**Hand-over after the visit to the pipe-survey start-up**

They survey drained water mains for small utilities and need a pipe inspection crawler robot. Today they push a camera on a rod. It lies on the bottom of the pipe, and nobody can show the client which crack is meant. They have promised robots to their first users this season: ten this year, then perhaps ten a year. They expect to change details after the first surveys, so no money should be sunk in anything that only pays back over hundreds. They want parts for one robot under about €1,200.

What it must do:
- Run in straight pipes of 320 to 345 mm bore, measured across their network.
- Film the wall all the way round by its own light, and point at a defect at any clock position, with the pointing tip in the picture. The tip carries a 20 g marker.
- Climb slopes of 30° while dragging its tether, which pulls back with up to 10 N. It should still make 8 m a minute.
- Measure no more than 420 mm along the pipe, without the tether's plug, because the launch chambers are short.
- Weigh no more than 1.8 kg. One person lowers it in at arm's length.

What it must live with:
- Their reel supplies 24 V at up to 6 A, and Ethernet, through an M12 Y-coded plug. A cord runs beside the cable.
- If the robot dies, the crew pulls it out by that cord with up to 90 N.
- The air is 5 to 20 °C and damp, with drips from the crown. The pipes are drained, so it is never under water.
- Surveyors repair it in a van with hand tools. A failed computer or drive should be swapped without taking the whole robot apart.

---

## Why it has to press on the wall

At 1.45 kg, a 30° slope takes 14.2 N × sin 30° = 7 N, and the tether adds 10 N: 17 N along the pipe. A buggy on the pipe's floor has only 14.2 × cos 30° = 12 N on its wheels. With friction of 0.5 on damp concrete it pulls 6 N and slips. So the wheels must press outward. Four tyres at 15 N each give 4 × 15 × 0.5 = 30 N.

## Two crossed pairs on one spine

Two guide bars, each 142 × 74 mm and 9 mm thick (14 at one end), cross at 90° on a spine 24 mm square and 164 mm long. Each guide carries two opposed arms with a driven wheel at each tip. The guides sit 16 mm apart along the pipe, so the arms never cross.

Springs alone could spread the arms, but they can't draw them in at the pipe's mouth, and their force falls as the bore grows. A servo on every arm would control the force, but needs four servos. I use one servo and one spring per pair. A pinion drives a rack on one arm, and an idler between the two arms moves the other equally, so the spine keeps its place between them. That saves two servos against the €1,200.

Each arm travels 24 mm. The tyres stand beside the pipe's middle and touch on their outer shoulders. For the level pair that gives 2 × √(145.5² + 54²) = 310 mm at the inner stop, and 356 mm at the outer.

## What the wedged tyres do to the forces

Because the tyres stand off-centre, the wall pushes the robot down and to the left. With 20 N on the right and upper tyres in the smallest bore, balance puts 41 N on the left one and 56 N on the lower one, which also carries the weight.

In a 350 mm bore the upright pair needs about 71 N in all. Its spring gives about 37 N and the servo 34 N. The servo is rated at 0.8 N·m / 12 mm = 67 N. Its torque is limited to 1.05 N·m, or 87 N, to protect the printed teeth.

The idler has little room: it is 5.4 mm wide, because it runs between the guide's floor and the servo bracket. Module 2 stub teeth give a root about 3.5 mm thick. With 87 N on one tip, 6 × 87 × 3.6 / (5.4 × 3.5²) = 28 MPa, against about 48 for nylon. The teeth of the arm that it drives are only 4 mm wide, but 4.5 thick at the root: 23 MPa.

The lower arm is stressed most. Its 56 N acts about 41 mm off the arm's middle. The strips beside the servo's window are 19 mm wide together and 5 thick. They see 6 × 56 × 41 / (19 × 5²) = 29 MPa even if the servo adds no stiffness; PLA bears about 45 briefly. Creep, and the slide servo at its limit (53 + 87 = 140 N on the pair, not 76), are still to be worked out; thicker strips may be needed.

## Wheels that are their own gearboxes

Each wheel sits on a continuous-rotation standard servo of 1.32 N·m stall and 56 rpm, through a bought brass hub. The climb asks 17 N / 4 × 37 mm = 0.16 N·m, against 0.45 rated. At that load the servo turns at about 49 rpm, which on the tyre's 70 mm shoulder is 10.8 m a minute. Bought 74 mm model-truck tyres with foam inserts take up joints and steps.

The upper wheel sits 20 mm nearer the spine than the lower one, so the spine rides 10 mm above the pipe's axis. Its servo lies inward of the axle and its arm ends at 137 mm, which keeps the tip about 14 mm off the wall.

## A head that reaches every clock position

The head turns ±180° on a standard servo. Its camera has a 170° lens and looks 25° toward the pointer's side, to see the tip. With the shoulder straight ahead and the pointer square to the wall, the elbow's servo would hide it. So for the far wall the shoulder swings 90° to the left and the elbow lifts the pointer by only 50°. Eight white LEDs shine through two frosted windows.

The pointer folds on a shoulder and an elbow. The elbow's axis is 97.5 mm out, the pointer is 85 mm long, and it runs 44.5 mm to one side: √(182.5² + 44.5²) = 188 mm. The farthest wall is 172.5 + 10 = 182.5 mm from the spine's axis. The marker asks 0.2 N × 85 mm = 0.017 N·m of an elbow rated at 0.07. Even with the whole 0.2 kg head counted at 85 mm radius, the base needs about 0.2 N·m with the marker, against 0.45.

A slip ring for USB and power would be one more bought part, with contacts that wear. Instead a flat ribbon and a flat USB lead lie in three loose turns in a drum, and wind and unwind with the head.

## Boards beside the spine

A tray lying lengthwise behind the robot would add its 120 mm to 365 mm and break the 420 mm limit. So it hangs beside the upright guide, tilted 12° so that drips run off. It has no vents. An aluminium floor and lid carry away about 6.5 W, the computer's through a thermal pad.

The tether's socket and a 24 V to 7.4 V regulator sit on the tray's flange. With all nine servos stalled, 16 A × 7.4 V / 0.95 is 125 W, or 5.2 A from the tether. The controller board reads the servos' currents: the slides' show the wall force, the wheels' a slip or stall. Wheel leads run along the arms with a slack bend for the travel.

## Ten a year, so no tools

Moulds can't pay back over ten robots, and the details will change.
- **Spine, guides, brackets, servo housing, base, link and camera housing:** filament-printed PETG, most of them with melted-in inserts for screws. The guides stand on end, so their long channels need no support.
- **Arms and pointer:** PLA, printed flat and solid. It is stiffer, and the layers run along the load.
- **Pinions, idlers, rims, drum, tray and camera plate:** powder-printed nylon, for running teeth, shapes that would need support, or heat.
- **Lid and floor:** laser-cut 1.52 mm aluminium.
- **Springs:** coiled from 1 mm stainless wire.

## Building and repairing it

Each arm gets its servo first. Rack arm, spring and truss arm slide into the guide; then come the stop screws, the idler and the bracket with its servo. Both guides bolt into the spine's forks, six M3 bolts each. Housing, tray, drum and head follow, and the wheels go on last.

In the van, one screw frees a wheel and four more its servo, whose lead is cut from its tie and unplugs under the tray's lid. The lid's four screws open the boards. With its leads unplugged, and the controller board lifted to free the camera's, three nuts free the whole tray.

## Check against the brief

- **Bore 320 to 345 mm:** met, 310 to 356 mm from stop to stop.
- **8 m a minute at 30° with 10 N of tether:** met by calculation, 10.8 m a minute. Friction on real slime is to be tested.
- **Length 420 mm:** met, 365 mm with the pointer straight ahead.
- **Mass 1.8 kg:** met by estimate, 1.45 kg.
- **Pointing all round with 20 g:** reach and load met. At the bottom of the largest bore 5 mm are to spare with the pointer square to the wall, and 3 mm with the shoulder swung aside. The tip then lies about 70° off the lens's axis, so whether the picture's edge still holds it is to be tested; if not, the camera must tilt further.
- **Filming all round:** the camera turns the full circle; picture and light are to be tested.
- **24 V, 6 A:** met, 5.2 A with every servo stalled, and about 0.4 A more for logic and lamps. Ethernet: met, two pairs run from the same M12 Y-coded socket to the computer.
- **Pull-out with 90 N:** to be tested. Tyres still pressed with 137 N drag 68 N at a friction of 0.5, plus 7 N on a slope; on a dry, rough wall it could exceed 90. The cord's eye also pulls on a 2 mm tray wall. So the arms need a release that works without power, and the eye a rib to the flange.
- **Drips:** to be tested. The boards are closed in, but the gears are open and the servos have only their own gaskets.
- **5 to 20 °C:** met for the computer, at about 60 °C where 80 would slow it; the camera is open, see below.
- **Repair with hand tools:** met; the base's servo takes longest, since head, drum and tray must come off first.
- **€1,200:** not costed. Hobby servos, paired arms, the cable drum and the absence of tooling serve it. The parts list must be priced before the first order.

Open before release:
- Drawing the upright arms in may take an estimated 82 N of the servo's 87. It has to be measured; if more is needed, the upright spring must be softer.
- The wheels hang on the servos' own bearings. Their maker must confirm the lower wheel's 56 N, or the arms need outer bearings.
- The camera may run some 60 K over the air, so up to 80 °C. If its maker allows less, its nylon plate must be aluminium.
- PLA arms must not lie in a hot van. They soften at about 55 °C, so arms of PETG must be worked out.

Trade-off I accept:
- The four arms all differ, so spares don't interchange.

design.py (build123d, millimetres) builds the pieces and their assembly, and ends with product, the parts list, where each made piece names the folder of its shop programs. Part 1 of 3:

FILE: design.py
"""A wall-pressing pipe inspection robot. The pipe runs along y, and the head looks toward +y."""

from math import acos, cos, degrees, hypot, pi, radians, sin, tan

from build123d import *


# ---- Fits and fasteners
PLAY = 0.3  # each side of a printed slide or window
LEAD_IN = 0.5
CLEAR = {2: 2.4, 2.5: 2.9, 3: 3.4, 4: 4.4}  # clearance holes
INSERT_D = {2.5: 3.5, 3: 4}
PILOT, NYLON_PILOT = 1.9, 1.8  # for 2.2 tapping screws in PETG and in nylon
GRIP = 0.02  # a plug's sprung contacts are drawn as a fit so much too tight
SUNK_D = 6.8  # ISO 10642 M3
NUT_AF, NUT_POCKET, ARM_POCKET, EAR_POCKET = {3: 5.7, 4: 7.2}, 4.5, 1, 1.5  # pockets that keep nuts from turning
LEAD_D, HARNESS_D, USB_D = 1.4, 1, 1.2  # the flat leads' thicknesses: a servo's; the head's ribbon of seven cores, 26 AWG; the camera's shielded USB lead
HARNESS_W, USB_W, BUNDLE_T = 8.9, 5, HARNESS_D + USB_D  # their widths; from the tray to the head the two lie on each other
WIRE_D, DATA_D = 2.3, 2  # 18 AWG silicone wire; the tether's two twisted pairs
TIE_W, TIE_T, TIE_BAR = 2.5, 1, 2

# ---- Standard servo (40 x 20 case, 25T spline): z = 0 is the underside of its ears, x = 0 its shaft
SERVO_L, SERVO_W, SERVO_SHAFT = 40, 20, 10
EAR_L, EAR_T, EAR_PITCH, EAR_ROW, EAR_HOLE = 55, 2.5, 48.5, 10, 4.3
SERVO_BELOW, SERVO_ABOVE, SERVO_COLLAR = 26.5, 10.5, 12
FINNED_BELOW, FINNED_ABOVE, FINNED_COLLAR = 23.5, 11, 13
CAP_H, FIN_T, FIN_PITCH, FINS, FIN_DEEP = 5, 1.7, 3.3, 6, 0.8
CASE_SCREWS = [(-SERVO_SHAFT + a * 17.5, b * 7.5) for a in (1, -1) for b in (1, -1)]
GROMMET_D, GROMMET_L, GROMMET_UP, BOOT_W = 4, 5, 3.5, 7
SPLINE_TEETH, SPLINE_D, SPLINE_ROOT, SPLINE_L = 25, 5.9, 5.4, 4
SOCKET_D, SOCKET_ROOT = 6, 5.5
COLLAR_D, COLLAR_L, SHAFT_THREAD = 8, 5, 6.5
HORN_D, HORN_T, HORN_H, HORN_CIRCLE = 20, 2.5, 5.5, 14
HORN_FACE = SERVO_COLLAR + HORN_H
EARS = [(-SERVO_SHAFT + a * EAR_PITCH / 2, b * EAR_ROW / 2) for a in (1, -1) for b in (1, -1)]

# ---- Micro servo (23 x 12 case)
MICRO_L, MICRO_W, MICRO_SHAFT, MICRO_BELOW, MICRO_ABOVE = 23, 12, 5.5, 18, 7
MICRO_EAR_L, MICRO_EAR_T, MICRO_PITCH = 32.5, 2, 28
MICRO_COLLAR, MICRO_SPLINE_D, MICRO_SPLINE_L = 10, 4.8, 3
MICRO_HORN_D, MICRO_HORN_H, MICRO_CIRCLE = 15, 4.5, 10
MICRO_EARS = [(-MICRO_SHAFT + a * MICRO_PITCH / 2, 0) for a in (1, -1)]

# ---- Wheel
TYRE_D, TYRE_W, SHOULDER_D, TREAD, TREAD_REPEATS, TYRE_WALL, SIDE_RIBS = 74, 29, 70, 1.2, 6, 2, 30
RIM_D, RIM_W, BARREL_D, BARREL_BORE, LIP_BORE, FLANGE_T = 58, 28, 55, 52, 49, 1.5
SPOKES, SPOKE_W, SPOKE_T, SPOKE_RIB, BARREL_RIB, RIM_STUDS = 7, 6, 5, 1.2, 0.8, 14
BOSS_D, BOSS_TOP, BOSS_WEB = 19, 6, 2.5
HEX_AF, HEX_L, NECK_D = 12, 5.5, 8.5  # the 12 mm hexagon of model car wheels
SOCKET_L, SOCKET_BORE_L, SOCKET_MOUTH = 4.5, 6.5, 6.4
TRACK = 26.5  # from an arm's face to its tyre's middle
HUB_L, HUB_D = TRACK + BOSS_TOP - BOSS_WEB - FINNED_COLLAR, 13.5
HUB_PROFILE = [(NECK_D / 2 - 0.3, 0), (NECK_D / 2, 0.3), (NECK_D / 2, HUB_L - HEX_L - (HUB_D - NECK_D) / 2), (HUB_D / 2, HUB_L - HEX_L), (HUB_D / 2, HUB_L - 1), (HUB_D / 2 - 1, HUB_L)]

# ---- Guide bar and arms: x runs toward the rack arm's wheel, y toward the rack, z toward the extension servo
GUIDE_L, GUIDE_W, GUIDE_T, GUIDE_R = 142, 74, 9, 3
FLOOR, MOUTH_TOP, MOUTH_L, RAMP_L = -1.3, 9.5, 13, 5
WINDOW_FROM, WINDOW_TO, WINDOW_AT, WINDOW_W, SLOT_W = -53, -21, 21.5, 17, 4.5
FILM, HEADROOM = 0.1, 0.4  # the arms ride on the greased floor, where the pinion presses the rack; their play lies above them
ARM_UNDER, ARM_TIP, ARM_KNEE = FLOOR + FILM, 151, 109
SERVO_AT = 120.5
STROKE, DRAWN_OUT = 24, (20, 6)  # the level and the upright arms stand so far out of their inner stops; both pairs then span the same bores
ARM_HOME, LEG_HOME, TAIL_HOME, TEETH_HOME = 11, 20, 68.5, 13.5  # from the middle, with the arms in: their ends, leg, tail and rack
TRUSS_W, TRUSS_T, TRUSS_TIP_W = 66, 4, 30
TRUSS_EYE = (-72.5, 24)
# The upper wheel lies nearer the axis than the others. Its servo lies inward of the axle like theirs, and its arm ends well inside the tyre, or both would scrape the wall
UPPER_SERVO_AT, UPPER_TIP = SERVO_AT - 2 * SERVO_SHAFT, 137
EAR_NOTCH_L, EAR_NOTCH_W = 4, 21  # room in the guide's floor for that servo's inner ear
NUT_RELIEF, TIP_RELIEF = (4.5, 7.5, 6.5), (3, 4, MOUTH_TOP)  # length, width and top of the room in its roof for that ear's nuts and screws
STRIP_W, TIE_AT, CLIP_AT = 6, 101, (36, 8)  # a lead is tied to the strip beside its arm's window, and clipped under the guide
LADDER_W, LADDER_T, RAIL_W, RACK_W, HEAD_W, HEAD_FROM, HEAD_TIP_W = 52, 5, 7, 9, 64, 92, 22
RAIL_FROM = 19
TONGUE_W, TONGUE_T = 4, 2.4  # runs in the guide's T-slot
STOP_D, STOP_PAD, TRUSS_STOP, LADDER_STOP = 3, 1, (-48, -9.5), (44, 28.7)  # the rack arm's stop stands beside the rack, nearly in line with the pinion's push
MODULE, PRESSURE, BACKLASH, ROOT_R = 1, 20, 0.2, 0.3
FULL, STUB = (1, 1.25), (0.8, 1)  # addendum and dedendum of full and of stub teeth, in modules
PINION_TEETH, PINION_W, PINION_SUNK, PILOT_D, PILOT_L = 24, RACK_W, 3.4, 21.8, 1.5
IDLER_MODULE, IDLER_TEETH, IDLER_AT, AXLE_D, AXLE_L = 2, 11, (39.5, -1.7), 6, 8  # coarse, since it carries the spring's force; its stub teeth leave the tail a strong back
IDLER_SHIFT = 0.6  # its profile is shifted outward, against undercut
IDLER_W = GUIDE_T / 2 - PLAY - ARM_UNDER  # its teeth fill the height between floor and strap
IDLER_ADDENDUM, IDLER_DEDENDUM = (share * IDLER_MODULE for share in STUB)
GAP_HOME = IDLER_AT[0] - pi * IDLER_MODULE / 4  # with the arms in, both its racks have a gap here; so each ends in a whole tooth
PINION_R, IDLER_R = MODULE * PINION_TEETH / 2, IDLER_MODULE * IDLER_TEETH / 2
TAIL_FRONT, TAIL_BACK = IDLER_AT[1] + IDLER_R + IDLER_SHIFT - IDLER_ADDENDUM, LADDER_W / 2 - RACK_W - PLAY
PINION_AT, PINION_UP = 52, 18
BRACKET_FROM, BRACKET_TO, BRACKET_FACE, BRACKET_T, BRACKET_TOP = 13, 71, LADDER_W / 2 - RACK_W - HORN_FACE + EAR_T, 4, 29
STRAP_AT, STRAP_W, FOOT_W, FOOT_FROM, FOOT_GAP = 41, 14, 10.5, -8, 2.8  # the plain rail and its teeth pass clear of the feet
FOOT_SCREWS = [(BRACKET_FROM + FOOT_W / 2, -2), (TAIL_HOME - FOOT_W / 2, -2)]
# A spreading spring lies under each guide's middle slot, and pushes the truss arm out; the idler passes half of that to the rack arm.
SPRING_D, SPRING_BORE, SPRING_Y, SPRING_SEAT = 7, 7.4, -1, 9
# The level and the upright one: the upright spring also lifts the robot, so it is pressed further; it is long and soft, so that its servo can still draw the arms in. Their coils keep the gaps of EN 13906.
SPRING_WIRE, SPRING_COILS, SPRING_FREE = 1, (46, 60), (105, 140)
NOTCH_HOME, SPIGOT_L = (48, 64), (6, 22)  # the spring's notch in the truss arm, and the spigot, which guides all of the spring that leaves the bore
SPRING_FITTED = [SPRING_SEAT + home + out for home, out in zip(NOTCH_HOME, DRAWN_OUT)]

# ---- Spine
SPINE_W, SPINE_GAP, FORK_PLAY = 24, 16, 0.05
SPINE_L = 2 * GUIDE_W + SPINE_GAP
BOLTS = [(x, y) for x in (-7.5, 7.5) for y in (-15, 5, 25)]
END_SCREWS = [(x, z) for x in (-8.3, 8.3) for z in (-6, 6)]
AXIS = SERVO_AT + SERVO_SHAFT + TYRE_D / 2  # the spine's axis above the floor; the pipe's own lies 10 lower, midway between the upper and lower wheels

# ---- Servo housing and head: x and z from the spine's axis
HOUSING_W, HOUSING_L, HOUSING_TOP, HOUSING_BOTTOM = 48, 31, 32, -44
HOUSING_FRONT, HOUSING_WALL = 4, 6
# The head's two flat cables stand on edge in a drum, as a clock spring; the drum's edge stands out beside the housing
# 2.2 thick and 440 long between its mouth and the base, they lie in 3.1 turns, in 4.1 when tight on the core and in 2.5 when against the wall: over 200 degrees each way, and the base uses 180.
DRUM_R, DRUM_WALL, DRUM_FLOOR, DRUM_BED, CORE_D, CORE_T, SPIRAL_TURNS = 31.5, 1.5, SERVO_COLLAR - 0.2, SERVO_COLLAR + 1, 23, 6, 3
DRUM_MOUTH, MOUTH_ARC, DRUM_TIE = 10, 32, 21  # the mouth begins so many degrees right of the bottom, and is so many wide; the tie's place on its tongue
DRUM_SCREWS = [(-17, 20), (17, 20), (-17, -20)]
BASE_Y = SPINE_L + HOUSING_L + HORN_FACE + CORE_T
BASE_W, BASE_T, BASE_WEB, BASE_RIM, BASE_BOTTOM, BASE_KNEE = 76, 15, 5.5, 3.5, -39, -9.5
TOWER_W, TOWER_L, TOWER_FROM, TOWER_TOP, TOWER_WALL, TOWER_SILL = 57, 34, 29, 67, 3, (34, 39.5)
BASE_SCREWS = [(x, -17) for x in (-23, 23)]
CABLE_WAY, RIB_TOP = (0, -16, 24, 7), BASE_KNEE - 1  # x, z, width and height; the rib over it
BASE_TIE, LEAD_NOTCH = 10.5, 12  # where harness and USB lead are tied under the rib, and the arm's leads come in
TILT, CAMERA_STEP, CAMERA_DEEP, CAMERA_H, CAMERA_WALL = 25, 6.5, 24.5, 37, 2.5
PLATE_SCREWS = [(x, y) for x in (-34, 34) for y in (-14.5, 14.5)]
CAMERA_SCREWS = [(x, y) for x in (-10.5, 10.5) for y in (-6.25, 6.25)]
LENS_D, LAMP_D, POST_D, CAMERA_POST, LAMP_POST = 14, 5, 5, 9, 4
GASKET_T, GASKET_FITTED, GASKET_STOP = 1.5, 1, 4.4  # foam, squeezed by a third
SIGNAL_LAMPS = [(-19.5, 11.7), (19.5, 11.7)]  # red and green
FLOOD_LAMPS, FLOOD, FLOOD_BACK, FLOOD_FLANGE = [(-26, 0), (26, 0)], (10, 14), 2.5, 1  # a clear window over four white LEDs on each side of the lens
HEAD_BOARD, HEAD_WINDOW, HEAD_BOARD_R = (59, 31), (27.5, 18.5), 2
HEAD_SCREWS = [(x, y) for x in (-26, 26) for y in (-11.7, 11.7)]
HARNESS_AT, ARM_HEADERS = (-18, 0), [(18, -5), (18, 5)]
LINK_L, LINK_T, LINK_SIDE, LINK_WALL, ELBOW_UP = 45, 5.5, 18, 5, 13
POINTER_L, POINTER_T = 85, 4  # reaches the bottom of the largest bore, 185 from the spine's axis

# ---- Tray and boards: x and y from the middle of the computer's four holes
TRAY_AT, TRAY_SLOPE = (61, 148.5, -35.5), 12  # it slopes to the front, so that drips run off its lid; its rear right corner stands out beside the level slide's servo
# Left, right, back and front: 1 beside the computer's jack, and 14.5 before the boards, where the harness's plug and the memory card come out.
TRAY_ROOM, TRAY_CORNER, TRAY_H, TRAY_T = (-31.5, 28.5, -69, 47), 13.5, 28, 2
TRAY_FLOOR, TRAY_LEDGE, COMPUTER_Z, FLOOR_WINDOW = 1.5, 3, 6, (-20, 20, -61, 39)
PLATE_T, SEAL_T, SEAL_FITTED, SEAL_LIP = 1.52, 2, 1.25, 1.2  # lid and floor are aluminium sheet; the lid's foam is squeezed by three eighths
LID_Z, LID_BOSS, FLOOR_BOSS = TRAY_H + SEAL_FITTED, 8, 6
CORNER_SCREWS = [(x, TRAY_ROOM[3] + TRAY_T - LID_BOSS / 2) for x in (TRAY_ROOM[0] + TRAY_T, TRAY_ROOM[1] - TRAY_T)]
EAR_SCREWS = [(x, -75.5) for x in (-23, 26.5)]
LID_SCREWS, FLOOR_SCREWS = EAR_SCREWS + CORNER_SCREWS, [(x, TRAY_ROOM[2] + 2.5) for x in (TRAY_ROOM[0] + 2.5, TRAY_ROOM[1] - 2.5)] + CORNER_SCREWS
PAD, PAD_AT = (30, 30, 5), (4, -3)  # leads the processor's heat into the floor
BEDDING = 0.1  # of silicone round a cable in its notch
SUPPLY_WAYS = [(-46.5 - 3.5 * k, d) for k, d in enumerate((WIRE_D, WIRE_D, DATA_D, DATA_D))]  # y and diameter
BOARD, BOARD_T, BOARD_R, BOARD_HOLE, SPACER_L = (56, 65), 1.6, 3, 2.7, 11
BOARD_SCREWS = [(x, y) for x in (-24.5, 24.5) for y in (-29, 29)]  # Raspberry Pi: M2.5 on 58 x 49
COMPUTER_L, COMPUTER_T, USB_AT, ETHERNET_AT = 85, 1.4, -19, 18
JACK_AT, OVERHANG, CARD = -21.5, 2.5, (11, 15)  # Raspberry Pi 4: its A/V jack and its microSD card stand so far past the board's edges
PIN_PITCH, PIN_SIDE, HEADER_BASE, PLUG_H = 2.54, 0.64, 2.5, 14
HEADER_PITCH, HEADER_UP, HEADER_BACK = 3.6, 4, 4
SERVO_HEADERS = [(-2 + HEADER_PITCH * k, -6) for k in range(7)]
GPIO_AT, NANO_AT, HEAD_SOCKET_AT, POWER_AT, SENSOR_AT = (24.5, 7.5 * PIN_PITCH), (-5.5, 8.5), (-9.5, 21), (-13, -6), (11.5, 30)
XT30_PITCH, XT30_KEY = 5, [(-4.4, 0.6), (3.2, 0.6), (4.4, 1.8), (4.4, 3.4), (3.2, 4.6), (-4.4, 4.6)]
# ---- The tray's flange, with the tether's socket and the regulator: x and z from the spine's axis
FLANGE, FLANGE_Y, FLANGE_Z, HEAD_POCKET = 5, (84, 163.5), (-13, -2.5), 2
SOCKET_AT, SOCKET_PLATE, SOCKET_BACK, TETHER_D, TETHER_AF = (19, -22), 4, 8, 12, 15
CORD_EYE = (35, 73, -16)
REGULATOR, REGULATOR_AT, REGULATOR_LUG, REGULATOR_PITCH = (16, 40, 20), (19, 136), 2, 48
REGULATOR_SCREWS = [(REGULATOR_AT[0], REGULATOR_AT[1] + s * REGULATOR_PITCH / 2) for s in (-1, 1)]

CUT = Mode.SUBTRACT
ON_Z = (Align.CENTER, Align.CENTER, Align.MIN)


# ---- Features that many pieces share
def block(x0, x1, y0, y1, z0, z1, mode=Mode.ADD):
    with Locations(((x0 + x1) / 2, (y0 + y1) / 2, (z0 + z1) / 2)):
        Box(abs(x1 - x0), abs(y1 - y0), abs(z1 - z0), mode=mode)


def rounds(d, start, end, places=((0, 0),), mode=Mode.ADD, on=Plane.XY):
    """Posts or holes square to a plane."""
    with Locations(*[on.location * Pos(x, y, min(start, end)) for x, y in places]):
        Cylinder(d / 2, abs(end - start), align=ON_Z, mode=mode)


def sinks(d, mouth_d, face, way, places=((0, 0),), on=Plane.XY):
    """Countersinks or lead-ins of 90 degrees that run from a face along way (1 or -1)."""
    with Locations(*[on.location * Pos(x, y, face) * Rot(90 - 90 * way, 0, 0) for x, y in places]):
        Cone(mouth_d / 2, d / 2, (mouth_d - d) / 2, align=ON_Z, mode=CUT)


def nut_pockets(d, start, end, places, turn=0, on=Plane.XY):
    with BuildSketch(on.offset(start)) as pockets:
        with Locations(*places):
            RegularPolygon(NUT_AF[d] / 2, 6, major_radius=False, rotation=turn)
    extrude(pockets.sketch, amount=end - start, mode=CUT)


def across(y=0):
    """The plane at y whose sketch has x to the right and z up; its normal is -y."""
    return Plane.XZ.offset(-y)


def outline(*points, mode=Mode.ADD):
    """A polygon, whichever way round its corners are listed."""
    area = sum(a[0] * b[1] - b[0] * a[1] for a, b in zip(points, points[1:] + points[:1]))
    return Polygon(*(points if area > 0 else points[::-1]), align=None, mode=mode)


def mirrored(half):
    return half + [(x, -y) for x, y in reversed(half)]


def polar(r, angle):
    return r * cos(radians(angle)), r * sin(radians(angle))


def circle_of(d, count, start=0):
    return [polar(d / 2, start + 360 * k / count) for k in range(count)]


def spline_points(tip_d, root_d):
    return [polar((root_d if k % 2 else tip_d) / 2, 180 * k / SPLINE_TEETH) for k in range(2 * SPLINE_TEETH)]


def gear_outline(teeth, module, shift=0, form=FULL):
    """Involute teeth with rounded roots, one of them on +y; shift is the profile's, in mm."""
    pitch_r = module * teeth / 2
    base_r, root_r, tip_r = pitch_r * cos(radians(PRESSURE)), pitch_r + shift - form[1] * module, pitch_r + shift + form[0] * module
    thick = (pi * module - BACKLASH) / 2 + 2 * shift * tan(radians(PRESSURE))

    def half(r):
        angle = acos(min(base_r / r, 1))
        return degrees(thick / (2 * pitch_r) + tan(radians(PRESSURE)) - radians(PRESSURE) - tan(angle) + angle)

    with BuildSketch() as gear:
        with BuildLine():
            for k in range(teeth):
                mid, step = 90 + 360 * k / teeth, 360 / teeth
                for side in (-1, 1):
                    Line(polar(root_r, mid + side * half(base_r)), polar(base_r, mid + side * half(base_r)))
                    Spline(*[polar(r, mid + side * half(r)) for r in (base_r, (base_r + pitch_r) / 2, pitch_r, (pitch_r + tip_r) / 2, tip_r)])
                Line(polar(tip_r, mid - half(tip_r)), polar(tip_r, mid + half(tip_r)))
                Line(polar(root_r, mid + half(base_r)), polar(root_r, mid + step - half(base_r)))
        make_face()
        fillet([v for v in gear.vertices() if hypot(v.X, v.Y) < (root_r + base_r) / 2], ROOT_R * module)
    return gear.sketch


def rack_gaps(module, mesh, first, last, pitch_line, way, form=FULL):
    """The tooth gaps of a rack between first and last, one of them at mesh; its teeth point along way (1 or -1)."""
    pitch, lean = pi * module, tan(radians(PRESSURE))
    half, root, top = (pitch + BACKLASH) / 4, -form[1] * module, 1.2 * module
    with BuildSketch() as gap:
        outline(*[(s * (half + h * lean), way * h) for s, h in ((-1, root), (1, root), (1, top), (-1, top))])
        fillet(gap.vertices().group_by(Axis.Y)[0 if way > 0 else -1], ROOT_R * module)
    with BuildSketch() as gaps:
        with Locations(*[(mesh + k * pitch, pitch_line) for k in range(-20, 21) if first <= mesh + k * pitch <= last]):
            add(gap.sketch)
    return gaps.sketch


def servo_seat(ends=(-1, 1)):
    """An arm's window for a wheel servo, with its four holes and a notch at these ends for the grommet to pass."""
    with BuildSketch() as seat:
        Rectangle(SERVO_L + 2 * PLAY, SERVO_W + 2 * PLAY)
        with Locations(*[(s * SERVO_L / 2, 0) for s in ends]):
            SlotOverall(2 * GROMMET_L + 4, GROMMET_D + PLAY)
        with GridLocations(EAR_PITCH, EAR_ROW, 2, 2):
            Circle(CLEAR[3] / 2)
    return seat.sketch


def arm_pockets(k, middle, thick):
    """The servo's nuts lie under a level arm (k = 0), and on top of an upright one (k = 1)."""
    start = ARM_UNDER + k * (thick - ARM_POCKET)
    nut_pockets(3, start, start + ARM_POCKET, [(middle + SERVO_SHAFT + x, y) for x, y in EARS], 30)


# ---- Printed pieces of the two wheel modules
def make_guide():
    end, top, middle, home = GUIDE_L / 2, GUIDE_T / 2, SPINE_W / 2, ARM_HOME - HEADROOM
    roof, lip, rail = ARM_UNDER + TRUSS_T + HEADROOM, ARM_UNDER + TONGUE_T + HEADROOM, LADDER_W / 2
    stops = [TRUSS_STOP, LADDER_STOP]
    with BuildPart() as guide:
        with BuildSketch(across()) as side:
            outline((-end, -top), (end, -top), (end, top), (-end + MOUTH_L + RAMP_L, top), (-end + MOUTH_L, MOUTH_TOP), (-end, MOUTH_TOP))
            fillet(side.vertices().group_by(Axis.X)[-1], GUIDE_R)
            fillet(side.vertices().group_by(Axis.X)[0], GUIDE_R / 2)
        extrude(amount=GUIDE_W / 2, both=True)
        # the truss arm's sleeve, its mouth and its windows
        block(-end, -home, -TRUSS_W / 2 - PLAY, TRUSS_W / 2 + PLAY, FLOOR, roof, CUT)
        with BuildSketch(across()):
            outline((-end, FLOOR - LEAD_IN), (-end + LEAD_IN, FLOOR), (-end + LEAD_IN, roof), (-end, roof + LEAD_IN))
        extrude(amount=TRUSS_W / 2 + PLAY, both=True, mode=CUT)
        with BuildSketch(Plane.XY.offset(FLOOR)):
            with Locations(((WINDOW_FROM + WINDOW_TO) / 2, 0)):
                with Locations((0, SPRING_Y)):
                    SlotOverall(WINDOW_TO - WINDOW_FROM, SLOT_W)
                with Locations((0, WINDOW_AT), (0, -WINDOW_AT)):
                    RectangleRounded(WINDOW_TO - WINDOW_FROM, WINDOW_W, 7)
        extrude(amount=GUIDE_T, mode=CUT)
        # at its inner stop the upper servo's ear enters the mouth: the floor's notch is gabled for the printer, and the roof clears nuts and screws
        with BuildSketch(Plane.XY.offset(-top)):
            half, eaves = EAR_NOTCH_W / 2, EAR_NOTCH_L - end
            outline((-end, -half), (eaves, -half), (eaves + half, SPRING_Y), (eaves, half), (-end, half))
        extrude(amount=top + FLOOR, mode=CUT)
        for y in (-EAR_ROW / 2, EAR_ROW / 2):
            for length, width, high in (NUT_RELIEF, TIP_RELIEF):
                block(-end, length - end, y - width / 2, y + width / 2, roof, high, CUT)
        # the spring's bore guides it from end to end; its conical seat prints without support
        seat = SPRING_SEAT - (SPRING_BORE - SPRING_D) / 2
        rounds(SPRING_BORE, -end, seat, [(SPRING_Y, 0)], CUT, Plane.YZ)
        sinks(2, SPRING_BORE, seat, 1, [(SPRING_Y, 0)], Plane.YZ)
        rounds(2, seat, middle, [(SPRING_Y, 0)], CUT, Plane.YZ)
        sinks(SPRING_BORE, SPRING_BORE + LEAD_IN, -end, 1, [(SPRING_Y, 0)], Plane.YZ)
        # the rack arm's channel, and its T-slot
        block(middle, end, -rail - PLAY, rail + PLAY, FLOOR, top, CUT)
        block(home, middle, TAIL_BACK, rail + PLAY, FLOOR, top, CUT)
        block(home, end, rail, rail + TONGUE_W + PLAY, FLOOR, lip, CUT)
        block(-home, end, -rail - TONGUE_W - PLAY, -rail, FLOOR, lip, CUT)
        # the rack arm's leg and the truss arm's tail run through the middle, which guides them on all sides
        block(-home, middle, -rail - PLAY, -rail + RAIL_W + PLAY, FLOOR, roof, CUT)
        block(RAIL_FROM - DRAWN_OUT[0] - LEAD_IN, middle, -rail - PLAY, -rail + RAIL_W + PLAY, FLOOR, top, CUT)
        block(-home, middle, TAIL_FRONT - PLAY, TAIL_BACK + PLAY, FLOOR, roof, CUT)
        rounds(CLEAR[3], -top, top, BOLTS + FOOT_SCREWS + [IDLER_AT], CUT)
        sinks(CLEAR[3], SUNK_D, -top, 1, FOOT_SCREWS + [IDLER_AT])
        # each stop screw runs through an insert in a pad on the floor, and the roof steadies its tip
        with Locations(*[(x, y, -top - STOP_PAD) for x, y in stops]):
            Cone(3.5, 3.5 + 1.5 * STOP_PAD, STOP_PAD, align=ON_Z)
        rounds(INSERT_D[3], -top - STOP_PAD, FLOOR, stops, CUT)
        rounds(STOP_D + 0.2, -top, top, stops, CUT)
        # a clip for each wheel's lead, sloped for the printer
        for x in (-CLIP_AT[0], CLIP_AT[0]):
            root, tip, under = CLIP_AT[1] + 3, CLIP_AT[1] - 3.5, -top - LEAD_D
            with BuildSketch(across(root)):
                outline((x - 13, -top), (x + 3, -top), (x + 3, under - 1.6), (x - 10, under - 1.6))
            extrude(amount=-2)
            with BuildSketch(Plane.XY.offset(under)):
                outline((x - 9.5, root), (x + 3, root), (x + 3, tip), (x - 3, tip))
            extrude(amount=-1.6)
            block(x - 2, x + 3, tip, tip + 1, under, under + 0.3)
    return guide.part


def truss_arm(k):
    """The level (0) or the upright (1) module's. What lies in the guide is laid out from the arm's inner stop"""
    side, out, rail = TRUSS_W / 2, DRAWN_OUT[k], LADDER_W / 2
    end, tail, notch = -ARM_HOME - out, TAIL_HOME - out, -NOTCH_HOME[k] - out
    servo, tip = (-UPPER_SERVO_AT, -UPPER_TIP) if k else (-SERVO_AT, -ARM_TIP)
    with BuildPart() as arm:
        with BuildSketch(Plane.XY.offset(ARM_UNDER)):
            outline(*mirrored([(end, side - 1), (end - 1, side), (-ARM_KNEE, side), (tip, TRUSS_TIP_W / 2)]))
            # the toothed tail that reaches the idler, and notches for the spring and the rack arm's leg
            outline((end, TAIL_FRONT - 3), (end, TAIL_BACK), (tail - 1, TAIL_BACK), (tail, TAIL_BACK - 1), (tail, TAIL_FRONT), (end - 3, TAIL_FRONT))
            add(rack_gaps(IDLER_MODULE, GAP_HOME - out, IDLER_AT[0] - out - 10, tail + 1, TAIL_FRONT + IDLER_ADDENDUM, -1, STUB), mode=CUT)
            with Locations((notch, SPRING_Y)):
                Rectangle(end - notch, SPRING_BORE + 0.2, align=(Align.MIN, Align.CENTER), mode=CUT)
            with Locations((end, RAIL_W / 2 - rail)):
                Rectangle(LEG_HOME - ARM_HOME + LEAD_IN, RAIL_W + 4 * PLAY, align=(Align.MAX, Align.CENTER), mode=CUT)
            with Locations((servo, 0)):  # the upper seat has no inner notch, since the spring bears just behind it
                add(servo_seat([-1]) if k else servo_seat(), mode=CUT)
            with Locations(TRUSS_EYE, (TRUSS_EYE[0], -TRUSS_EYE[1])):
                Circle(CLEAR[3] / 2, mode=CUT)
            with Locations((TRUSS_STOP[0] + STROKE / 2 - out, TRUSS_STOP[1])):
                Rectangle(STROKE + STOP_D, STOP_D + 2 * PLAY, mode=CUT)
        extrude(amount=TRUSS_T)
        with BuildSketch(Plane.XY.offset(ARM_UNDER)):  # the spigot in the spring's end
            with Locations((notch, SPRING_Y)):
                outline(*mirrored([(0, 1.4), (SPIGOT_L[k] - 1, 1.4), (SPIGOT_L[k], 0.7)]))
        extrude(amount=2.7)
        with BuildSketch(Plane.XY.offset(ARM_UNDER)) as windows:
            beside_servo = [(-123, 16.5), (-77, 16.5)] if k else [(-131, 16.5), (-96, 16.5), (-87, 8), (-77, 8)]
            outline((-77, side - STRIP_W), (-107, side - STRIP_W), *beside_servo)
            fillet(windows.vertices().group_by(Axis.X)[-1], 5 if k else 6)
            fillet(windows.vertices().group_by(Axis.X)[0], 1)
            mirror(about=Plane.XZ)
        extrude(amount=TRUSS_T, mode=CUT)
        arm_pockets(k, servo, TRUSS_T)
    return arm.part


def make_truss_arm():
    return truss_arm(0)


def make_upper_truss_arm():
    return truss_arm(1)


def rack_arm(k):
    """The level (0) or the upright (1) module's. What lies in the guide is laid out from the arm's inner stop"""
    rail, plain, racked, out = LADDER_W / 2, RAIL_W - LADDER_W / 2, LADDER_W / 2 - RACK_W, DRAWN_OUT[k]
    end, leg = ARM_HOME + out, out - LEG_HOME
    pitch_line, idler_line, beside_foot = PINION_UP - PINION_R, IDLER_AT[1] - IDLER_R - IDLER_SHIFT, FOOT_FROM - FOOT_GAP
    first, last, roots = IDLER_AT[0] + out - STROKE - 2.5, IDLER_AT[0] + out + 5, idler_line - IDLER_DEDENDUM
    with BuildSketch() as opening:  # the plain rail is solid up to the roots of its teeth, and widens further past the idler
        outline((0, plain), (first, plain), (first, roots), (last, roots), (last + 11, beside_foot), (HEAD_FROM - 3, beside_foot), (HEAD_FROM - 3, racked), (0, racked))
        fillet(opening.vertices().group_by(Axis.X)[-1].sort_by(Axis.Y)[0], 4)
    with BuildPart() as arm:
        with BuildSketch(Plane.XY.offset(ARM_UNDER)):
            outline((RAIL_FROM, -rail), *mirrored([(HEAD_FROM, -rail), (HEAD_FROM, -HEAD_W / 2), (ARM_KNEE, -HEAD_W / 2), (ARM_TIP, -HEAD_TIP_W / 2)]),
                    (end, rail), (end, plain), (RAIL_FROM, plain))
            add(opening.sketch, mode=CUT)
            with Locations((SERVO_AT, 0)):
                add(servo_seat(), mode=CUT)
        extrude(amount=LADDER_T)
        with BuildSketch(Plane.XY.offset(ARM_UNDER)):  # the leg that lengthens its bearing in the guide
            outline((leg, plain - 1), (leg + 1, plain), (first, plain), (first, -rail), (leg + 1, -rail), (leg, 1 - rail))
        extrude(amount=TRUSS_T)
        with BuildSketch(Plane.XY.offset(ARM_UNDER)):  # the teeth that the idler turns on, as thick as the rail
            outline((first, plain), (first, idler_line + IDLER_ADDENDUM), (last, idler_line + IDLER_ADDENDUM), (last, plain))
            add(rack_gaps(IDLER_MODULE, GAP_HOME + out, first - 1, last + 1, idler_line, 1, STUB), mode=CUT)
        extrude(amount=LADDER_T)
        with BuildSketch(Plane.XY.offset(ARM_UNDER)) as windows:
            outline((96, 14), (131, 14), (108, HEAD_W / 2 - STRIP_W), (96, HEAD_W / 2 - STRIP_W))
            fillet(windows.vertices().group_by(Axis.X)[0], 2)
            fillet(windows.vertices().group_by(Axis.X)[-1], 1)
            mirror(about=Plane.XZ)
        extrude(amount=LADDER_T, mode=CUT)
        arm_pockets(k, SERVO_AT, LADDER_T)
        # the tongues, the one beside the rack with a notch for the stop screw
        with BuildSketch(Plane.XY.offset(ARM_UNDER)):
            for s, start in ((1, end), (-1, out - ARM_HOME + 1)):
                outline((start, s * rail), (start + 1, s * (rail + TONGUE_W)), (GUIDE_L / 2 - 1, s * (rail + TONGUE_W)), (GUIDE_L / 2 - 1, s * rail))
            with Locations((LADDER_STOP[0] + out - STROKE / 2, rail + TONGUE_W / 2)):
                Rectangle(STROKE + STOP_D, TONGUE_W, mode=CUT)
        extrude(amount=TONGUE_T)
        # the rack
        block(TEETH_HOME + out, HEAD_FROM, racked, rail, ARM_UNDER, pitch_line + MODULE)
        with BuildSketch(across(rail)):
            add(rack_gaps(MODULE, PINION_AT, TEETH_HOME + out - 1, HEAD_FROM - 2, pitch_line, 1))
        extrude(amount=RACK_W, mode=CUT)
    return arm.part


def make_rack_arm():
    return rack_arm(0)


def make_lower_rack_arm():
    return rack_arm(1)


def spring(k):
    with BuildPart() as coil:
        rounds(SPRING_D, 0, SPRING_FITTED[k])
        rounds(SPRING_D - 2 * SPRING_WIRE, 0, SPRING_FITTED[k], mode=CUT)
    return coil.part


def make_level_spring():
    return spring(0)


def make_upright_spring():
    return spring(1)


def make_bracket():
    """Holds the extension servo by its ears. The servo lies on its strap, which sets the pinion's distance from the rack, steadies the idler's axle and keeps the idler down."""
    middle, seat = PINION_AT - SERVO_SHAFT, PINION_UP - SERVO_W / 2
    back, over = BRACKET_FACE + BRACKET_T, GUIDE_T / 2
    ears = [(PINION_AT + x, PINION_UP + z) for x, z in EARS]
    with BuildPart() as bracket:
        with BuildSketch(across(back)) as plate:
            outline((BRACKET_FROM, over), (BRACKET_TO, over), (BRACKET_TO, BRACKET_TOP), (BRACKET_FROM, BRACKET_TOP))
            with Locations((middle, seat)):
                Rectangle(SERVO_L + 2 * PLAY, BRACKET_TOP, align=(Align.CENTER, Align.MIN), mode=CUT)
            tops = plate.vertices().group_by(Axis.Y)[-1].sort_by(Axis.X)
            fillet([tops[0], tops[-1]], 2.5)
            chamfer([tops[1], tops[2]], LEAD_IN)
            with Locations(*ears):
                Circle(CLEAR[4] / 2, mode=CUT)
        extrude(amount=BRACKET_T)
        nut_pockets(4, 0, EAR_POCKET, ears, on=across(back))
        for x, _ in FOOT_SCREWS:
            block(x - FOOT_W / 2, x + FOOT_W / 2, FOOT_FROM, back, FLOOR, seat)
        chamfer(bracket.edges().filter_by(Axis.Z).group_by(Axis.Y)[0].sort_by(Axis.X)[-1], 2.5)  # clears the corner of the rack arm's opening
        with BuildSketch(Plane.XY.offset(GUIDE_T / 2)):  # the strap spreads to both feet under the servo
            left, right, near, far = STRAP_AT - STRAP_W / 2, STRAP_AT + STRAP_W / 2, FOOT_SCREWS[0][0] + FOOT_W / 2, FOOT_SCREWS[1][0] - FOOT_W / 2
            outline((near, back), (near, FOOT_FROM), (left, -LADDER_W / 2), (left, -GUIDE_W / 2), (right, -GUIDE_W / 2), (right, -LADDER_W / 2), (far, FOOT_FROM), (far, back))
        extrude(amount=seat - GUIDE_T / 2)
        rounds(INSERT_D[3], FLOOR, FLOOR + 7, FOOT_SCREWS, CUT)
        rounds(AXLE_D + PLAY, GUIDE_T / 2, seat, [IDLER_AT], CUT)
        sinks(AXLE_D + PLAY, AXLE_D + 1, GUIDE_T / 2, 1, [IDLER_AT])
    return bracket.part


def make_pinion():
    with BuildPart() as pinion:
        extrude(gear_outline(PINION_TEETH, MODULE), amount=PINION_W, dir=(0, 0, 1))
        # a rim centres it on the horn's disc, and a pocket takes the horn's screw
        rounds(PILOT_D, -PILOT_L, 0)
        rounds(HORN_D + 0.1, -PILOT_L, 0, mode=CUT)
        rounds(6, 0, 3, mode=CUT)
        with Locations(Plane.XY.offset(PINION_W)), PolarLocations(HORN_CIRCLE / 2, 4):
            CounterBoreHole(CLEAR[2] / 2, 2.1, PINION_SUNK, PINION_W)
    return pinion.part


def make_idler():
    with BuildPart() as idler:
        extrude(gear_outline(IDLER_TEETH, IDLER_MODULE, IDLER_SHIFT, STUB), amount=IDLER_W, dir=(0, 0, 1))
        rounds(AXLE_D + PLAY, 0, GUIDE_T, mode=CUT)
        sinks(AXLE_D + PLAY, AXLE_D + 1, 0, 1)
    return idler.part


# ---- Wheel
def make_rim():
    face, bore = RIM_W / 2, BARREL_BORE / 2
    with BuildPart() as rim:
        with BuildSketch(Plane.XZ):
            outline((bore, face - 3), (LIP_BORE / 2, face - 1), (LIP_BORE / 2 + 0.5, face), *mirrored([(RIM_D / 2, face), (RIM_D / 2, face - FLANGE_T), (BARREL_D / 2, face - FLANGE_T)]),
                    (bore + 1, -face), (bore, 1 - face))
        revolve(axis=Axis.Z)
        for k in range(SPOKES):
            with BuildSketch(Plane.XZ.rotated((0, 0, 360 * k / SPOKES))):
                outline((BOSS_D / 2 - 1.5, BOSS_TOP - SPOKE_T - 1), (BOSS_D / 2 - 1.5, BOSS_TOP - 1), (bore - 3, face - 0.7), (bore + 0.5, face - 0.7), (bore + 0.5, face - 1 - SPOKE_T))
                outline((bore - BARREL_RIB, face - 2), (bore + 0.5, face - 2), (bore + 0.5, 1 - face), (bore - BARREL_RIB, 2 - face))  # it runs on as a rib down the barrel
            extrude(amount=SPOKE_W / 2, both=True)
            with BuildSketch(Plane.XZ.rotated((0, 0, 360 * k / SPOKES))):  # the flute between its two ribs
                outline((BOSS_D / 2 + 1, BOSS_TOP - 0.8), (BOSS_D / 2 + 1, face), (bore - 3, face), (bore - 3, face - 1.9))
            extrude(amount=SPOKE_W / 2 - SPOKE_RIB, both=True, mode=CUT)
        seat = BOSS_TOP - BOSS_WEB
        rounds(BOSS_D, seat - HEX_L + 0.5, BOSS_TOP)
        with BuildSketch(Plane.XY.offset(seat)):
            RegularPolygon((HEX_AF + PLAY) / 2, 6, major_radius=False)
        extrude(amount=-HEX_L, mode=CUT)
        sinks(HEX_AF, HEX_AF + 2.6, seat - HEX_L + 0.5, 1)
        rounds(CLEAR[3], seat, BOSS_TOP, mode=CUT)
        rounds(1.6, face, face + 0.5, circle_of(BARREL_D - 1, RIM_STUDS))
    return rim.part


def tyre_section(sunk, side):
    """The tyre's section out from the rim's flange: its crown sunk under the tread's top, its side walls at +-side."""
    with BuildSketch(Plane.XZ) as section:
        with BuildLine():
            ThreePointArc((SHOULDER_D / 2 - sunk, -side), (TYRE_D / 2 - sunk, 0), (SHOULDER_D / 2 - sunk, side))
            Polyline((SHOULDER_D / 2 - sunk, side), (RIM_D / 2, side), (RIM_D / 2, -side), (SHOULDER_D / 2 - sunk, -side))
        make_face()
        fillet(section.vertices().group_by(Axis.X)[-1], 2)
    return section.sketch


def make_tyre():
    """A model truck's off-road tyre. Its blocks are drawn round the tyre and across it, in twelve columns that face left and right in turn."""
    side, bead = TYRE_W / 2 - 0.6, RIM_W / 2 - FLANGE_T
    blocks = [[(-4.5, 16), (4.5, 16), (4.5, 10), (0, 6.5), (-4.5, 10)], [(0, 4.5), (3, 1.5), (0, -1.5), (-3, 1.5)],
              [(0.5, -3.2), (3.5, -0.5), (6, -3.2), (2.5, -7), (0.5, -7)], [(-0.5, -3.2), (-3.5, -0.5), (-6, -3.2), (-2.5, -7), (-0.5, -7)],
              [(-3.2, -16), (3.2, -16), (3.2, -11), (1.5, -9), (-1.5, -9), (-3.2, -11)]]
    bars = [[(-3.2, 16), (0.5, 16), (6, 8.5), (3.2, 5.5)], [(-5.2, 3.2), (-2.5, 6), (5.2, -3.2), (2.5, -6)], [(3.2, -16), (-0.5, -16), (-6, -8.5), (-3.2, -5.5)]]
    column = 180 / TREAD_REPEATS
    with BuildPart() as tyre:
        for k in range(4 * TREAD_REPEATS):
            with BuildSketch(Plane.YZ.rotated((0, 0, (k + 0.5) * column / 2)).offset(TYRE_D / 2 + 1)):
                for corners in bars if k % 2 else blocks:
                    outline(*[(x, y if k % 4 < 2 else -y) for x, y in corners])
        extrude(amount=-6.5)
        revolve(tyre_section(0, TYRE_W / 2 - 0.1), Axis.Z, mode=Mode.INTERSECT)
        revolve(tyre_section(TREAD, side), Axis.Z)
        with PolarLocations(RIM_D / 2 + 1.2, SIDE_RIBS):
            Box(1.6, 3.5, TYRE_W)
        rounds(RIM_D + 2, -bead, bead)
        revolve(tyre_section(TREAD + TYRE_WALL, side - TYRE_WALL), Axis.Z, mode=CUT)
        rounds(RIM_D, -bead + 2.5, bead - 2.5, mode=CUT)
        rounds(BARREL_D, -TYRE_W, TYRE_W, mode=CUT)
    return tyre.part


def make_foam():
    half = RIM_W / 2 - FLANGE_T - 2.5
    with BuildPart() as foam:
        rounds(SHOULDER_D - 2 * (TREAD + TYRE_WALL), -half, half)
        rounds(BARREL_D, -half, half, mode=CUT)
    return foam.part


# ---- Spine and head
def make_spine():
    half, slot = SPINE_W / 2, GUIDE_T / 2 + FORK_PLAY
    with BuildPart() as spine:
        block(-half, half, 0, SPINE_L, -half, half)
        fork = [(slot + LEAD_IN, 0), (slot, LEAD_IN), (slot, GUIDE_W), (-slot, GUIDE_W), (-slot, LEAD_IN), (-slot - LEAD_IN, 0)]
        with BuildSketch(Plane.YZ):
            outline(*[(y, z) for z, y in fork])
        extrude(amount=half, both=True, mode=CUT)
        with BuildSketch():
            outline(*[(x, SPINE_L - y) for x, y in fork])
        extrude(amount=half, both=True, mode=CUT)
        level = [(x, GUIDE_W / 2 + y) for x, y in BOLTS]
        rounds(CLEAR[3], -half, half, level, CUT)
        rounds(CLEAR[3], -half, half, [(SPINE_L - y, x) for x, y in level], CUT, Plane.YZ)
        nut_pockets(3, -half, NUT_POCKET - half, level, 30)
        rounds(INSERT_D[3], 0, 8, END_SCREWS, CUT, across(SPINE_L))
    return spine.part

def make_housing():
    """Carries the base servo on the spine's axis; y = 0 lies on the spine's end."""
    half = HOUSING_W / 2
    with BuildPart() as housing:
        with BuildSketch(Plane.YZ):
            outline((0, HOUSING_BOTTOM), (HOUSING_L, HOUSING_BOTTOM), (HOUSING_L, HOUSING_TOP), (0, HOUSING_TOP))
            with Locations((HOUSING_FRONT, HOUSING_BOTTOM + HOUSING_WALL - 1)):
                RectangleRounded(HOUSING_L - HOUSING_FRONT - HOUSING_WALL, HOUSING_TOP - HOUSING_BOTTOM - 2 * HOUSING_WALL + 1, 2, align=Align.MIN, mode=CUT)
        extrude(amount=half, both=True)
        # the servo slides in from the right
        block(-SERVO_W / 2 - 2.5, half, HOUSING_L - HOUSING_WALL - 1, HOUSING_L, -SERVO_SHAFT - SERVO_L / 2 - PLAY, -SERVO_SHAFT + SERVO_L / 2 + PLAY, CUT)
        rounds(INSERT_D[3], 0, HOUSING_WALL, [(x, z) for z, x in EARS] + DRUM_SCREWS, CUT, across(HOUSING_L))
        rounds(CLEAR[3], 0, HOUSING_FRONT, END_SCREWS, CUT, across(HOUSING_FRONT))
        sinks(CLEAR[3], SUNK_D, 0, 1, END_SCREWS, across(HOUSING_FRONT))
    return housing.part


def make_drum():
    """Covers the base servo and holds the spiral of cables; z = 0 lies on the housing, x runs to the left and y upward."""
    rim, legs = HORN_FACE + CORE_T - HEADROOM, [(-x, z) for x, z in DRUM_SCREWS]
    with BuildPart() as drum:
        rounds(2 * (DRUM_R + DRUM_WALL), DRUM_FLOOR, rim)
        rounds(2 * DRUM_R, DRUM_BED, rim, mode=CUT)
        # the mouth, and the tongue that the cables leave along, with a waist for their tie
        with BuildSketch(Plane.XY.offset(DRUM_BED)):
            outline((0, 0), *[polar(2 * DRUM_R, -90 - DRUM_MOUTH - angle) for angle in (0, MOUTH_ARC)])
        extrude(amount=rim - DRUM_BED, mode=CUT)
        with Locations(Rot(0, 0, -DRUM_MOUTH)):
            block(-DRUM_TIE - 4, 0, -DRUM_R - TIE_BAR, -DRUM_R, DRUM_FLOOR, rim)
            block(4 - DRUM_TIE, 0, -DRUM_R, -CORE_D, DRUM_FLOOR, DRUM_BED)
            for low, high in ((DRUM_FLOOR, DRUM_BED), (DRUM_BED + HARNESS_W, rim)):
                block(-DRUM_TIE - TIE_W / 2 - PLAY, -DRUM_TIE + TIE_W / 2 + PLAY, -DRUM_R - TIE_BAR, -DRUM_R, low, high, CUT)
        rounds(CORE_D + 2 * HEADROOM, DRUM_FLOOR, DRUM_BED, mode=CUT)
        rounds(8, 0, DRUM_FLOOR, legs)
        rounds(CLEAR[3], 0, DRUM_BED, legs, CUT)
        sinks(CLEAR[3], SUNK_D, DRUM_BED, -1, legs)
    return drum.part


def make_core():
    """The drum's core: the cables wind on it, and it covers the horn's edge; z = 0 lies on the horn."""
    skirt = DRUM_FLOOR + LEAD_IN - HORN_FACE
    with BuildPart() as core:
        rounds(CORE_D, skirt, CORE_T)
        rounds(HORN_D + 0.2, skirt, 0, mode=CUT)
        sinks(HORN_D + 0.2, HORN_D + 0.2 + LEAD_IN, skirt, 1)
        rounds(6, 0, CORE_T, mode=CUT)
        rounds(CLEAR[2], 0, CORE_T, circle_of(HORN_CIRCLE, 4), CUT)
    return core.part


def make_base():
    """The rotating base with its tower; y = 0 lies on the drum's core."""
    wide, narrow, inside = BASE_W / 2, TOWER_W / 2, TOWER_W / 2 - TOWER_WALL
    shaft_y, pocket = TOWER_L / 2, SERVO_L / 2 + PLAY
    with BuildPart() as base:
        half = [(wide, BASE_BOTTOM), (wide, BASE_KNEE), (narrow, TOWER_FROM)]
        with BuildSketch(across()) as plate:
            outline(*half, *[(-x, z) for x, z in reversed(half)])
        extrude(amount=-BASE_T)
        with BuildSketch(across(BASE_T)):  # hollow on the far side
            offset(plate.sketch_local, -BASE_RIM, kind=Kind.INTERSECTION)
            with Locations(*BASE_SCREWS):
                Circle(5, mode=CUT)
        extrude(amount=BASE_T - BASE_WEB, mode=CUT)
        block(-narrow, narrow, 0, TOWER_L, TOWER_FROM, TOWER_TOP)
        with BuildSketch(across()):
            half = [(inside, TOWER_SILL[1]), (inside, TOWER_TOP - 12), (pocket, TOWER_TOP - 8), (pocket, TOWER_TOP - TOWER_WALL)]
            outline(*half, *[(-x, z) for x, z in reversed(half)])
        extrude(amount=-TOWER_L, mode=CUT)
        block(-inside, inside, BASE_WEB, TOWER_L, TOWER_FROM - BASE_RIM, TOWER_SILL[0], CUT)
        # the shoulder servo slides in from the far side, its grommet through the right wall
        block(-pocket, pocket, shaft_y - SERVO_W / 2 - PLAY, TOWER_L, TOWER_TOP - TOWER_WALL, TOWER_TOP, CUT)
        block(inside, narrow, shaft_y - 3, TOWER_L, TOWER_TOP - SERVO_BELOW + GROMMET_UP - 3, TOWER_TOP - SERVO_BELOW + GROMMET_UP + 3, CUT)
        rounds(INSERT_D[3], TOWER_TOP - 7, TOWER_TOP, [(SERVO_SHAFT + x, shaft_y + y) for x, y in EARS], CUT)
        rounds(INSERT_D[3], 0, 8, BASE_SCREWS, CUT, across(BASE_T))
        rounds(6, 0, BASE_WEB, mode=CUT, on=across(BASE_WEB))
        rounds(CLEAR[2], 0, BASE_WEB, circle_of(HORN_CIRCLE, 4), CUT, across(BASE_WEB))
        with BuildSketch(across()):
            with Locations(CABLE_WAY[:2]):
                SlotOverall(*CABLE_WAY[2:])
        extrude(amount=-BASE_WEB, mode=CUT)
        # a rib roofs the cable way against drips; harness and USB lead are tied under it, and the arm's two leads pass its notch
        block(-wide + 1, wide - 1, BASE_WEB, BASE_T, RIB_TOP - TIE_BAR, RIB_TOP)
        for s in (-1, 1):
            block(s * HARNESS_W / 2, s * (HARNESS_W / 2 + TIE_T + PLAY), BASE_TIE - TIE_W / 2 - PLAY, BASE_TIE + TIE_W / 2 + PLAY, RIB_TOP - TIE_BAR, RIB_TOP, CUT)
        block(LEAD_NOTCH - 4, LEAD_NOTCH + 4, BASE_T - 2.5 * LEAD_D, BASE_T, RIB_TOP - TIE_BAR, RIB_TOP, CUT)
    return base.part


def camera_plane():
    """The camera housing's mouth, in the base's coordinates: x to the left, y up, z along the line of sight."""
    sight, down = Vector(0, cos(radians(TILT)), sin(radians(TILT))), Vector(0, sin(radians(TILT)), -cos(radians(TILT)))
    return Plane(Vector(0, BASE_T + CAMERA_STEP, BASE_KNEE) + sight * CAMERA_DEEP + down * (CAMERA_H / 2), x_dir=(-1, 0, 0), z_dir=sight)


def make_camera_housing():
    mouth = camera_plane()
    top, low = (mouth.from_local_coords((0, s * CAMERA_H / 2, -GASKET_FITTED)) for s in (1, -1))
    with BuildPart() as housing:
        with BuildSketch(Plane.YZ):
            outline((BASE_T, BASE_KNEE), (BASE_T + CAMERA_STEP, BASE_KNEE), (top.Y, top.Z), (low.Y, low.Z),
                    (low.Y - (low.Z - BASE_BOTTOM) / tan(radians(TILT)), BASE_BOTTOM), (BASE_T, BASE_BOTTOM))
        extrude(amount=BASE_W / 2, both=True)
        with BuildPart(mode=CUT):  # the room for camera and board
            with BuildSketch(mouth):
                Rectangle(BASE_W - 2 * CAMERA_WALL, CAMERA_H - 2 * CAMERA_WALL)
                with Locations(*PLATE_SCREWS):
                    RectangleRounded(7, 7, 2, mode=CUT)
            extrude(amount=-2 * CAMERA_DEEP)
            block(-BASE_W, BASE_W, BASE_T + CAMERA_WALL, 2 * BASE_W, BASE_BOTTOM + CAMERA_WALL, BASE_W, Mode.INTERSECT)
        rounds(PILOT, -8, 0, PLATE_SCREWS, CUT, mouth)
        rounds(CLEAR[3], 0, -CAMERA_WALL, BASE_SCREWS, CUT, across(BASE_T))
        rounds(7, -CAMERA_WALL, -12, BASE_SCREWS, CUT, across(BASE_T))
        with BuildSketch(across(BASE_T)):  # the cables' way
            with Locations((0, -21.3)):
                RectangleRounded(34, 18, 3)
        extrude(amount=-CAMERA_STEP - 1, mode=CUT)
    return housing.part


def make_camera_plate():
    """Nylon, since its posts carry the warm camera and the lamps' board."""
    with BuildPart() as plate:
        block(-BASE_W / 2, BASE_W / 2, -CAMERA_H / 2, CAMERA_H / 2, 0, CAMERA_WALL)
        chamfer(plate.faces().sort_by(Axis.Z)[-1].edges(), LEAD_IN)
        rounds(POST_D, -CAMERA_POST, 0, CAMERA_SCREWS)
        rounds(POST_D, -LAMP_POST, 0, HEAD_SCREWS)
        rounds(GASKET_STOP, -GASKET_FITTED, 0, PLATE_SCREWS)
        rounds(NYLON_PILOT, -CAMERA_POST, -2, CAMERA_SCREWS, CUT)
        rounds(NYLON_PILOT, -LAMP_POST, 1.4, HEAD_SCREWS, CUT)
        rounds(LENS_D + 1, 0, CAMERA_WALL, mode=CUT)
        sinks(LENS_D + 1, LENS_D + 3, CAMERA_WALL, -1)
        rounds(LAMP_D + 2 * PLAY, 0, CAMERA_WALL, SIGNAL_LAMPS, CUT)
        with Locations(*FLOOD_LAMPS):
            for grown, high in ((0, CAMERA_WALL), (2 * FLOOD_FLANGE, FLOOD_FLANGE)):
                Box(*(size + grown + PLAY for size in FLOOD), high, align=ON_Z, mode=CUT)
        rounds(2.5, -GASKET_FITTED, CAMERA_WALL, PLATE_SCREWS, CUT)
    return plate.part


def make_lamp_window():
    """Picks the light up just over the LEDs and guides it to its frosted face, which stands proud of the plate and so keeps their whole 120 degrees."""
    with BuildPart() as window:
        with Locations((0, 0, -FLOOD_BACK)):
            Box(*FLOOD, FLOOD_BACK + CAMERA_WALL + LEAD_IN, align=ON_Z)
        chamfer(window.edges().filter_by(Plane.XY), PLAY)
        Box(*(size + 2 * FLOOD_FLANGE for size in FLOOD), FLOOD_FLANGE, align=ON_Z)
    return window.part


def make_camera_gasket():
    """Sticks to the plate's back: it seals the housing's rim, and grips the lens, the lamps' windows and the signal lamps."""
    with BuildPart() as gasket:
        Box(BASE_W, CAMERA_H, GASKET_T, align=ON_Z)
        for d, places in ((LENS_D - 2 * PLAY, [(0, 0)]), (LAMP_D - PLAY, SIGNAL_LAMPS), (POST_D + 0.2, CAMERA_SCREWS + HEAD_SCREWS), (GASKET_STOP + 0.2, PLATE_SCREWS)):
            rounds(d, 0, GASKET_T, places, CUT)
        with Locations(*FLOOD_LAMPS):
            Box(*(size - PLAY for size in FLOOD), GASKET_T, align=ON_Z, mode=CUT)
    return gasket.part


def make_link():
    """From the shoulder's horn to the elbow servo."""
    first, last = (LINK_L - MICRO_SHAFT + s * (MICRO_EAR_L / 2 + 2) for s in (-1, 1))
    wall = LINK_SIDE - LINK_WALL
    with BuildPart() as link:
        with BuildSketch():
            Circle(HORN_D / 2 + 1)
            outline((-8, 7), (8, -7), (LINK_SIDE, first - 8), (LINK_SIDE, last), (wall - 8, last))
        extrude(amount=LINK_T)
        with BuildSketch(Plane.YZ.offset(wall)) as fork:
            outline((first - 8, LINK_T), (last, LINK_T), (last, ELBOW_UP + 4), (first, ELBOW_UP + 4))
            with Locations((LINK_L - MICRO_SHAFT, ELBOW_UP)):
                Rectangle(MICRO_L + 2 * PLAY, MICRO_W + 2 * PLAY, mode=CUT)
            fillet(fork.vertices().group_by(Axis.Y)[-1], 1)
            with Locations(*[(LINK_L + y, ELBOW_UP) for y, _ in MICRO_EARS]):
                Circle(PILOT / 2, mode=CUT)
        extrude(amount=LINK_WALL)
        rounds(6, 0, LINK_T, mode=CUT)
        rounds(CLEAR[2], 0, LINK_T, circle_of(HORN_CIRCLE, 4), CUT)
    return link.part


def make_pointer():
    with BuildPart() as pointer:
        with BuildSketch():
            Circle(MICRO_HORN_D / 2 + 0.5)
            outline(*mirrored([(0, 7), (POINTER_L - 1.5, 1.5)]))
            with Locations((POINTER_L - 1.5, 0)):
                Circle(1.5)
        extrude(amount=POINTER_T)
        rounds(4.4, 0, POINTER_T, mode=CUT)
        rounds(CLEAR[2], 0, POINTER_T, circle_of(MICRO_CIRCLE, 2), CUT)
    return pointer.part


# ---- Tray and boards
SLOPED = Pos(*TRAY_AT) * Rot(-TRAY_SLOPE, 0, 0)
PORTS_Y = BOARD[1] / 2 - COMPUTER_L - 2
LEAD_WAY = (SERVO_HEADERS[0][0] - HEADER_PITCH / 2 - PLAY, SERVO_HEADERS[-1][0] + HEADER_PITCH / 2 + PLAY)


def tray_outline(grown=0, ears=False):
    """The walls' outside, grown outward; with the two ears that the lid's rear screws go into."""
    left, right, back, front = TRAY_ROOM
    with BuildSketch() as shape:
        with Locations(((left + right) / 2, (back + front) / 2)):
            RectangleRounded(right - left + 2 * (TRAY_T + grown), front - back + 2 * (TRAY_T + grown), LID_BOSS / 2 + grown)
        if ears:
            with Locations(*EAR_SCREWS):
                Circle(LID_BOSS / 2)
                Rectangle(LID_BOSS, 1.5 * LID_BOSS, align=(Align.CENTER, Align.MIN))
    return shape.sketch


def tray_room(grown=0):
    """The walls' inside, grown outward; the lid's front screws stand outside its cut corners."""
    left, right, back, front = TRAY_ROOM
    with BuildSketch() as room:
        outline((left, back), (right, back), (right, front - TRAY_CORNER), (right - TRAY_CORNER, front), (left + TRAY_CORNER, front), (left, front - TRAY_CORNER))
        fillet(room.vertices(), LID_BOSS / 2 - TRAY_T)
        if grown:
            offset(amount=grown)
    return room.sketch
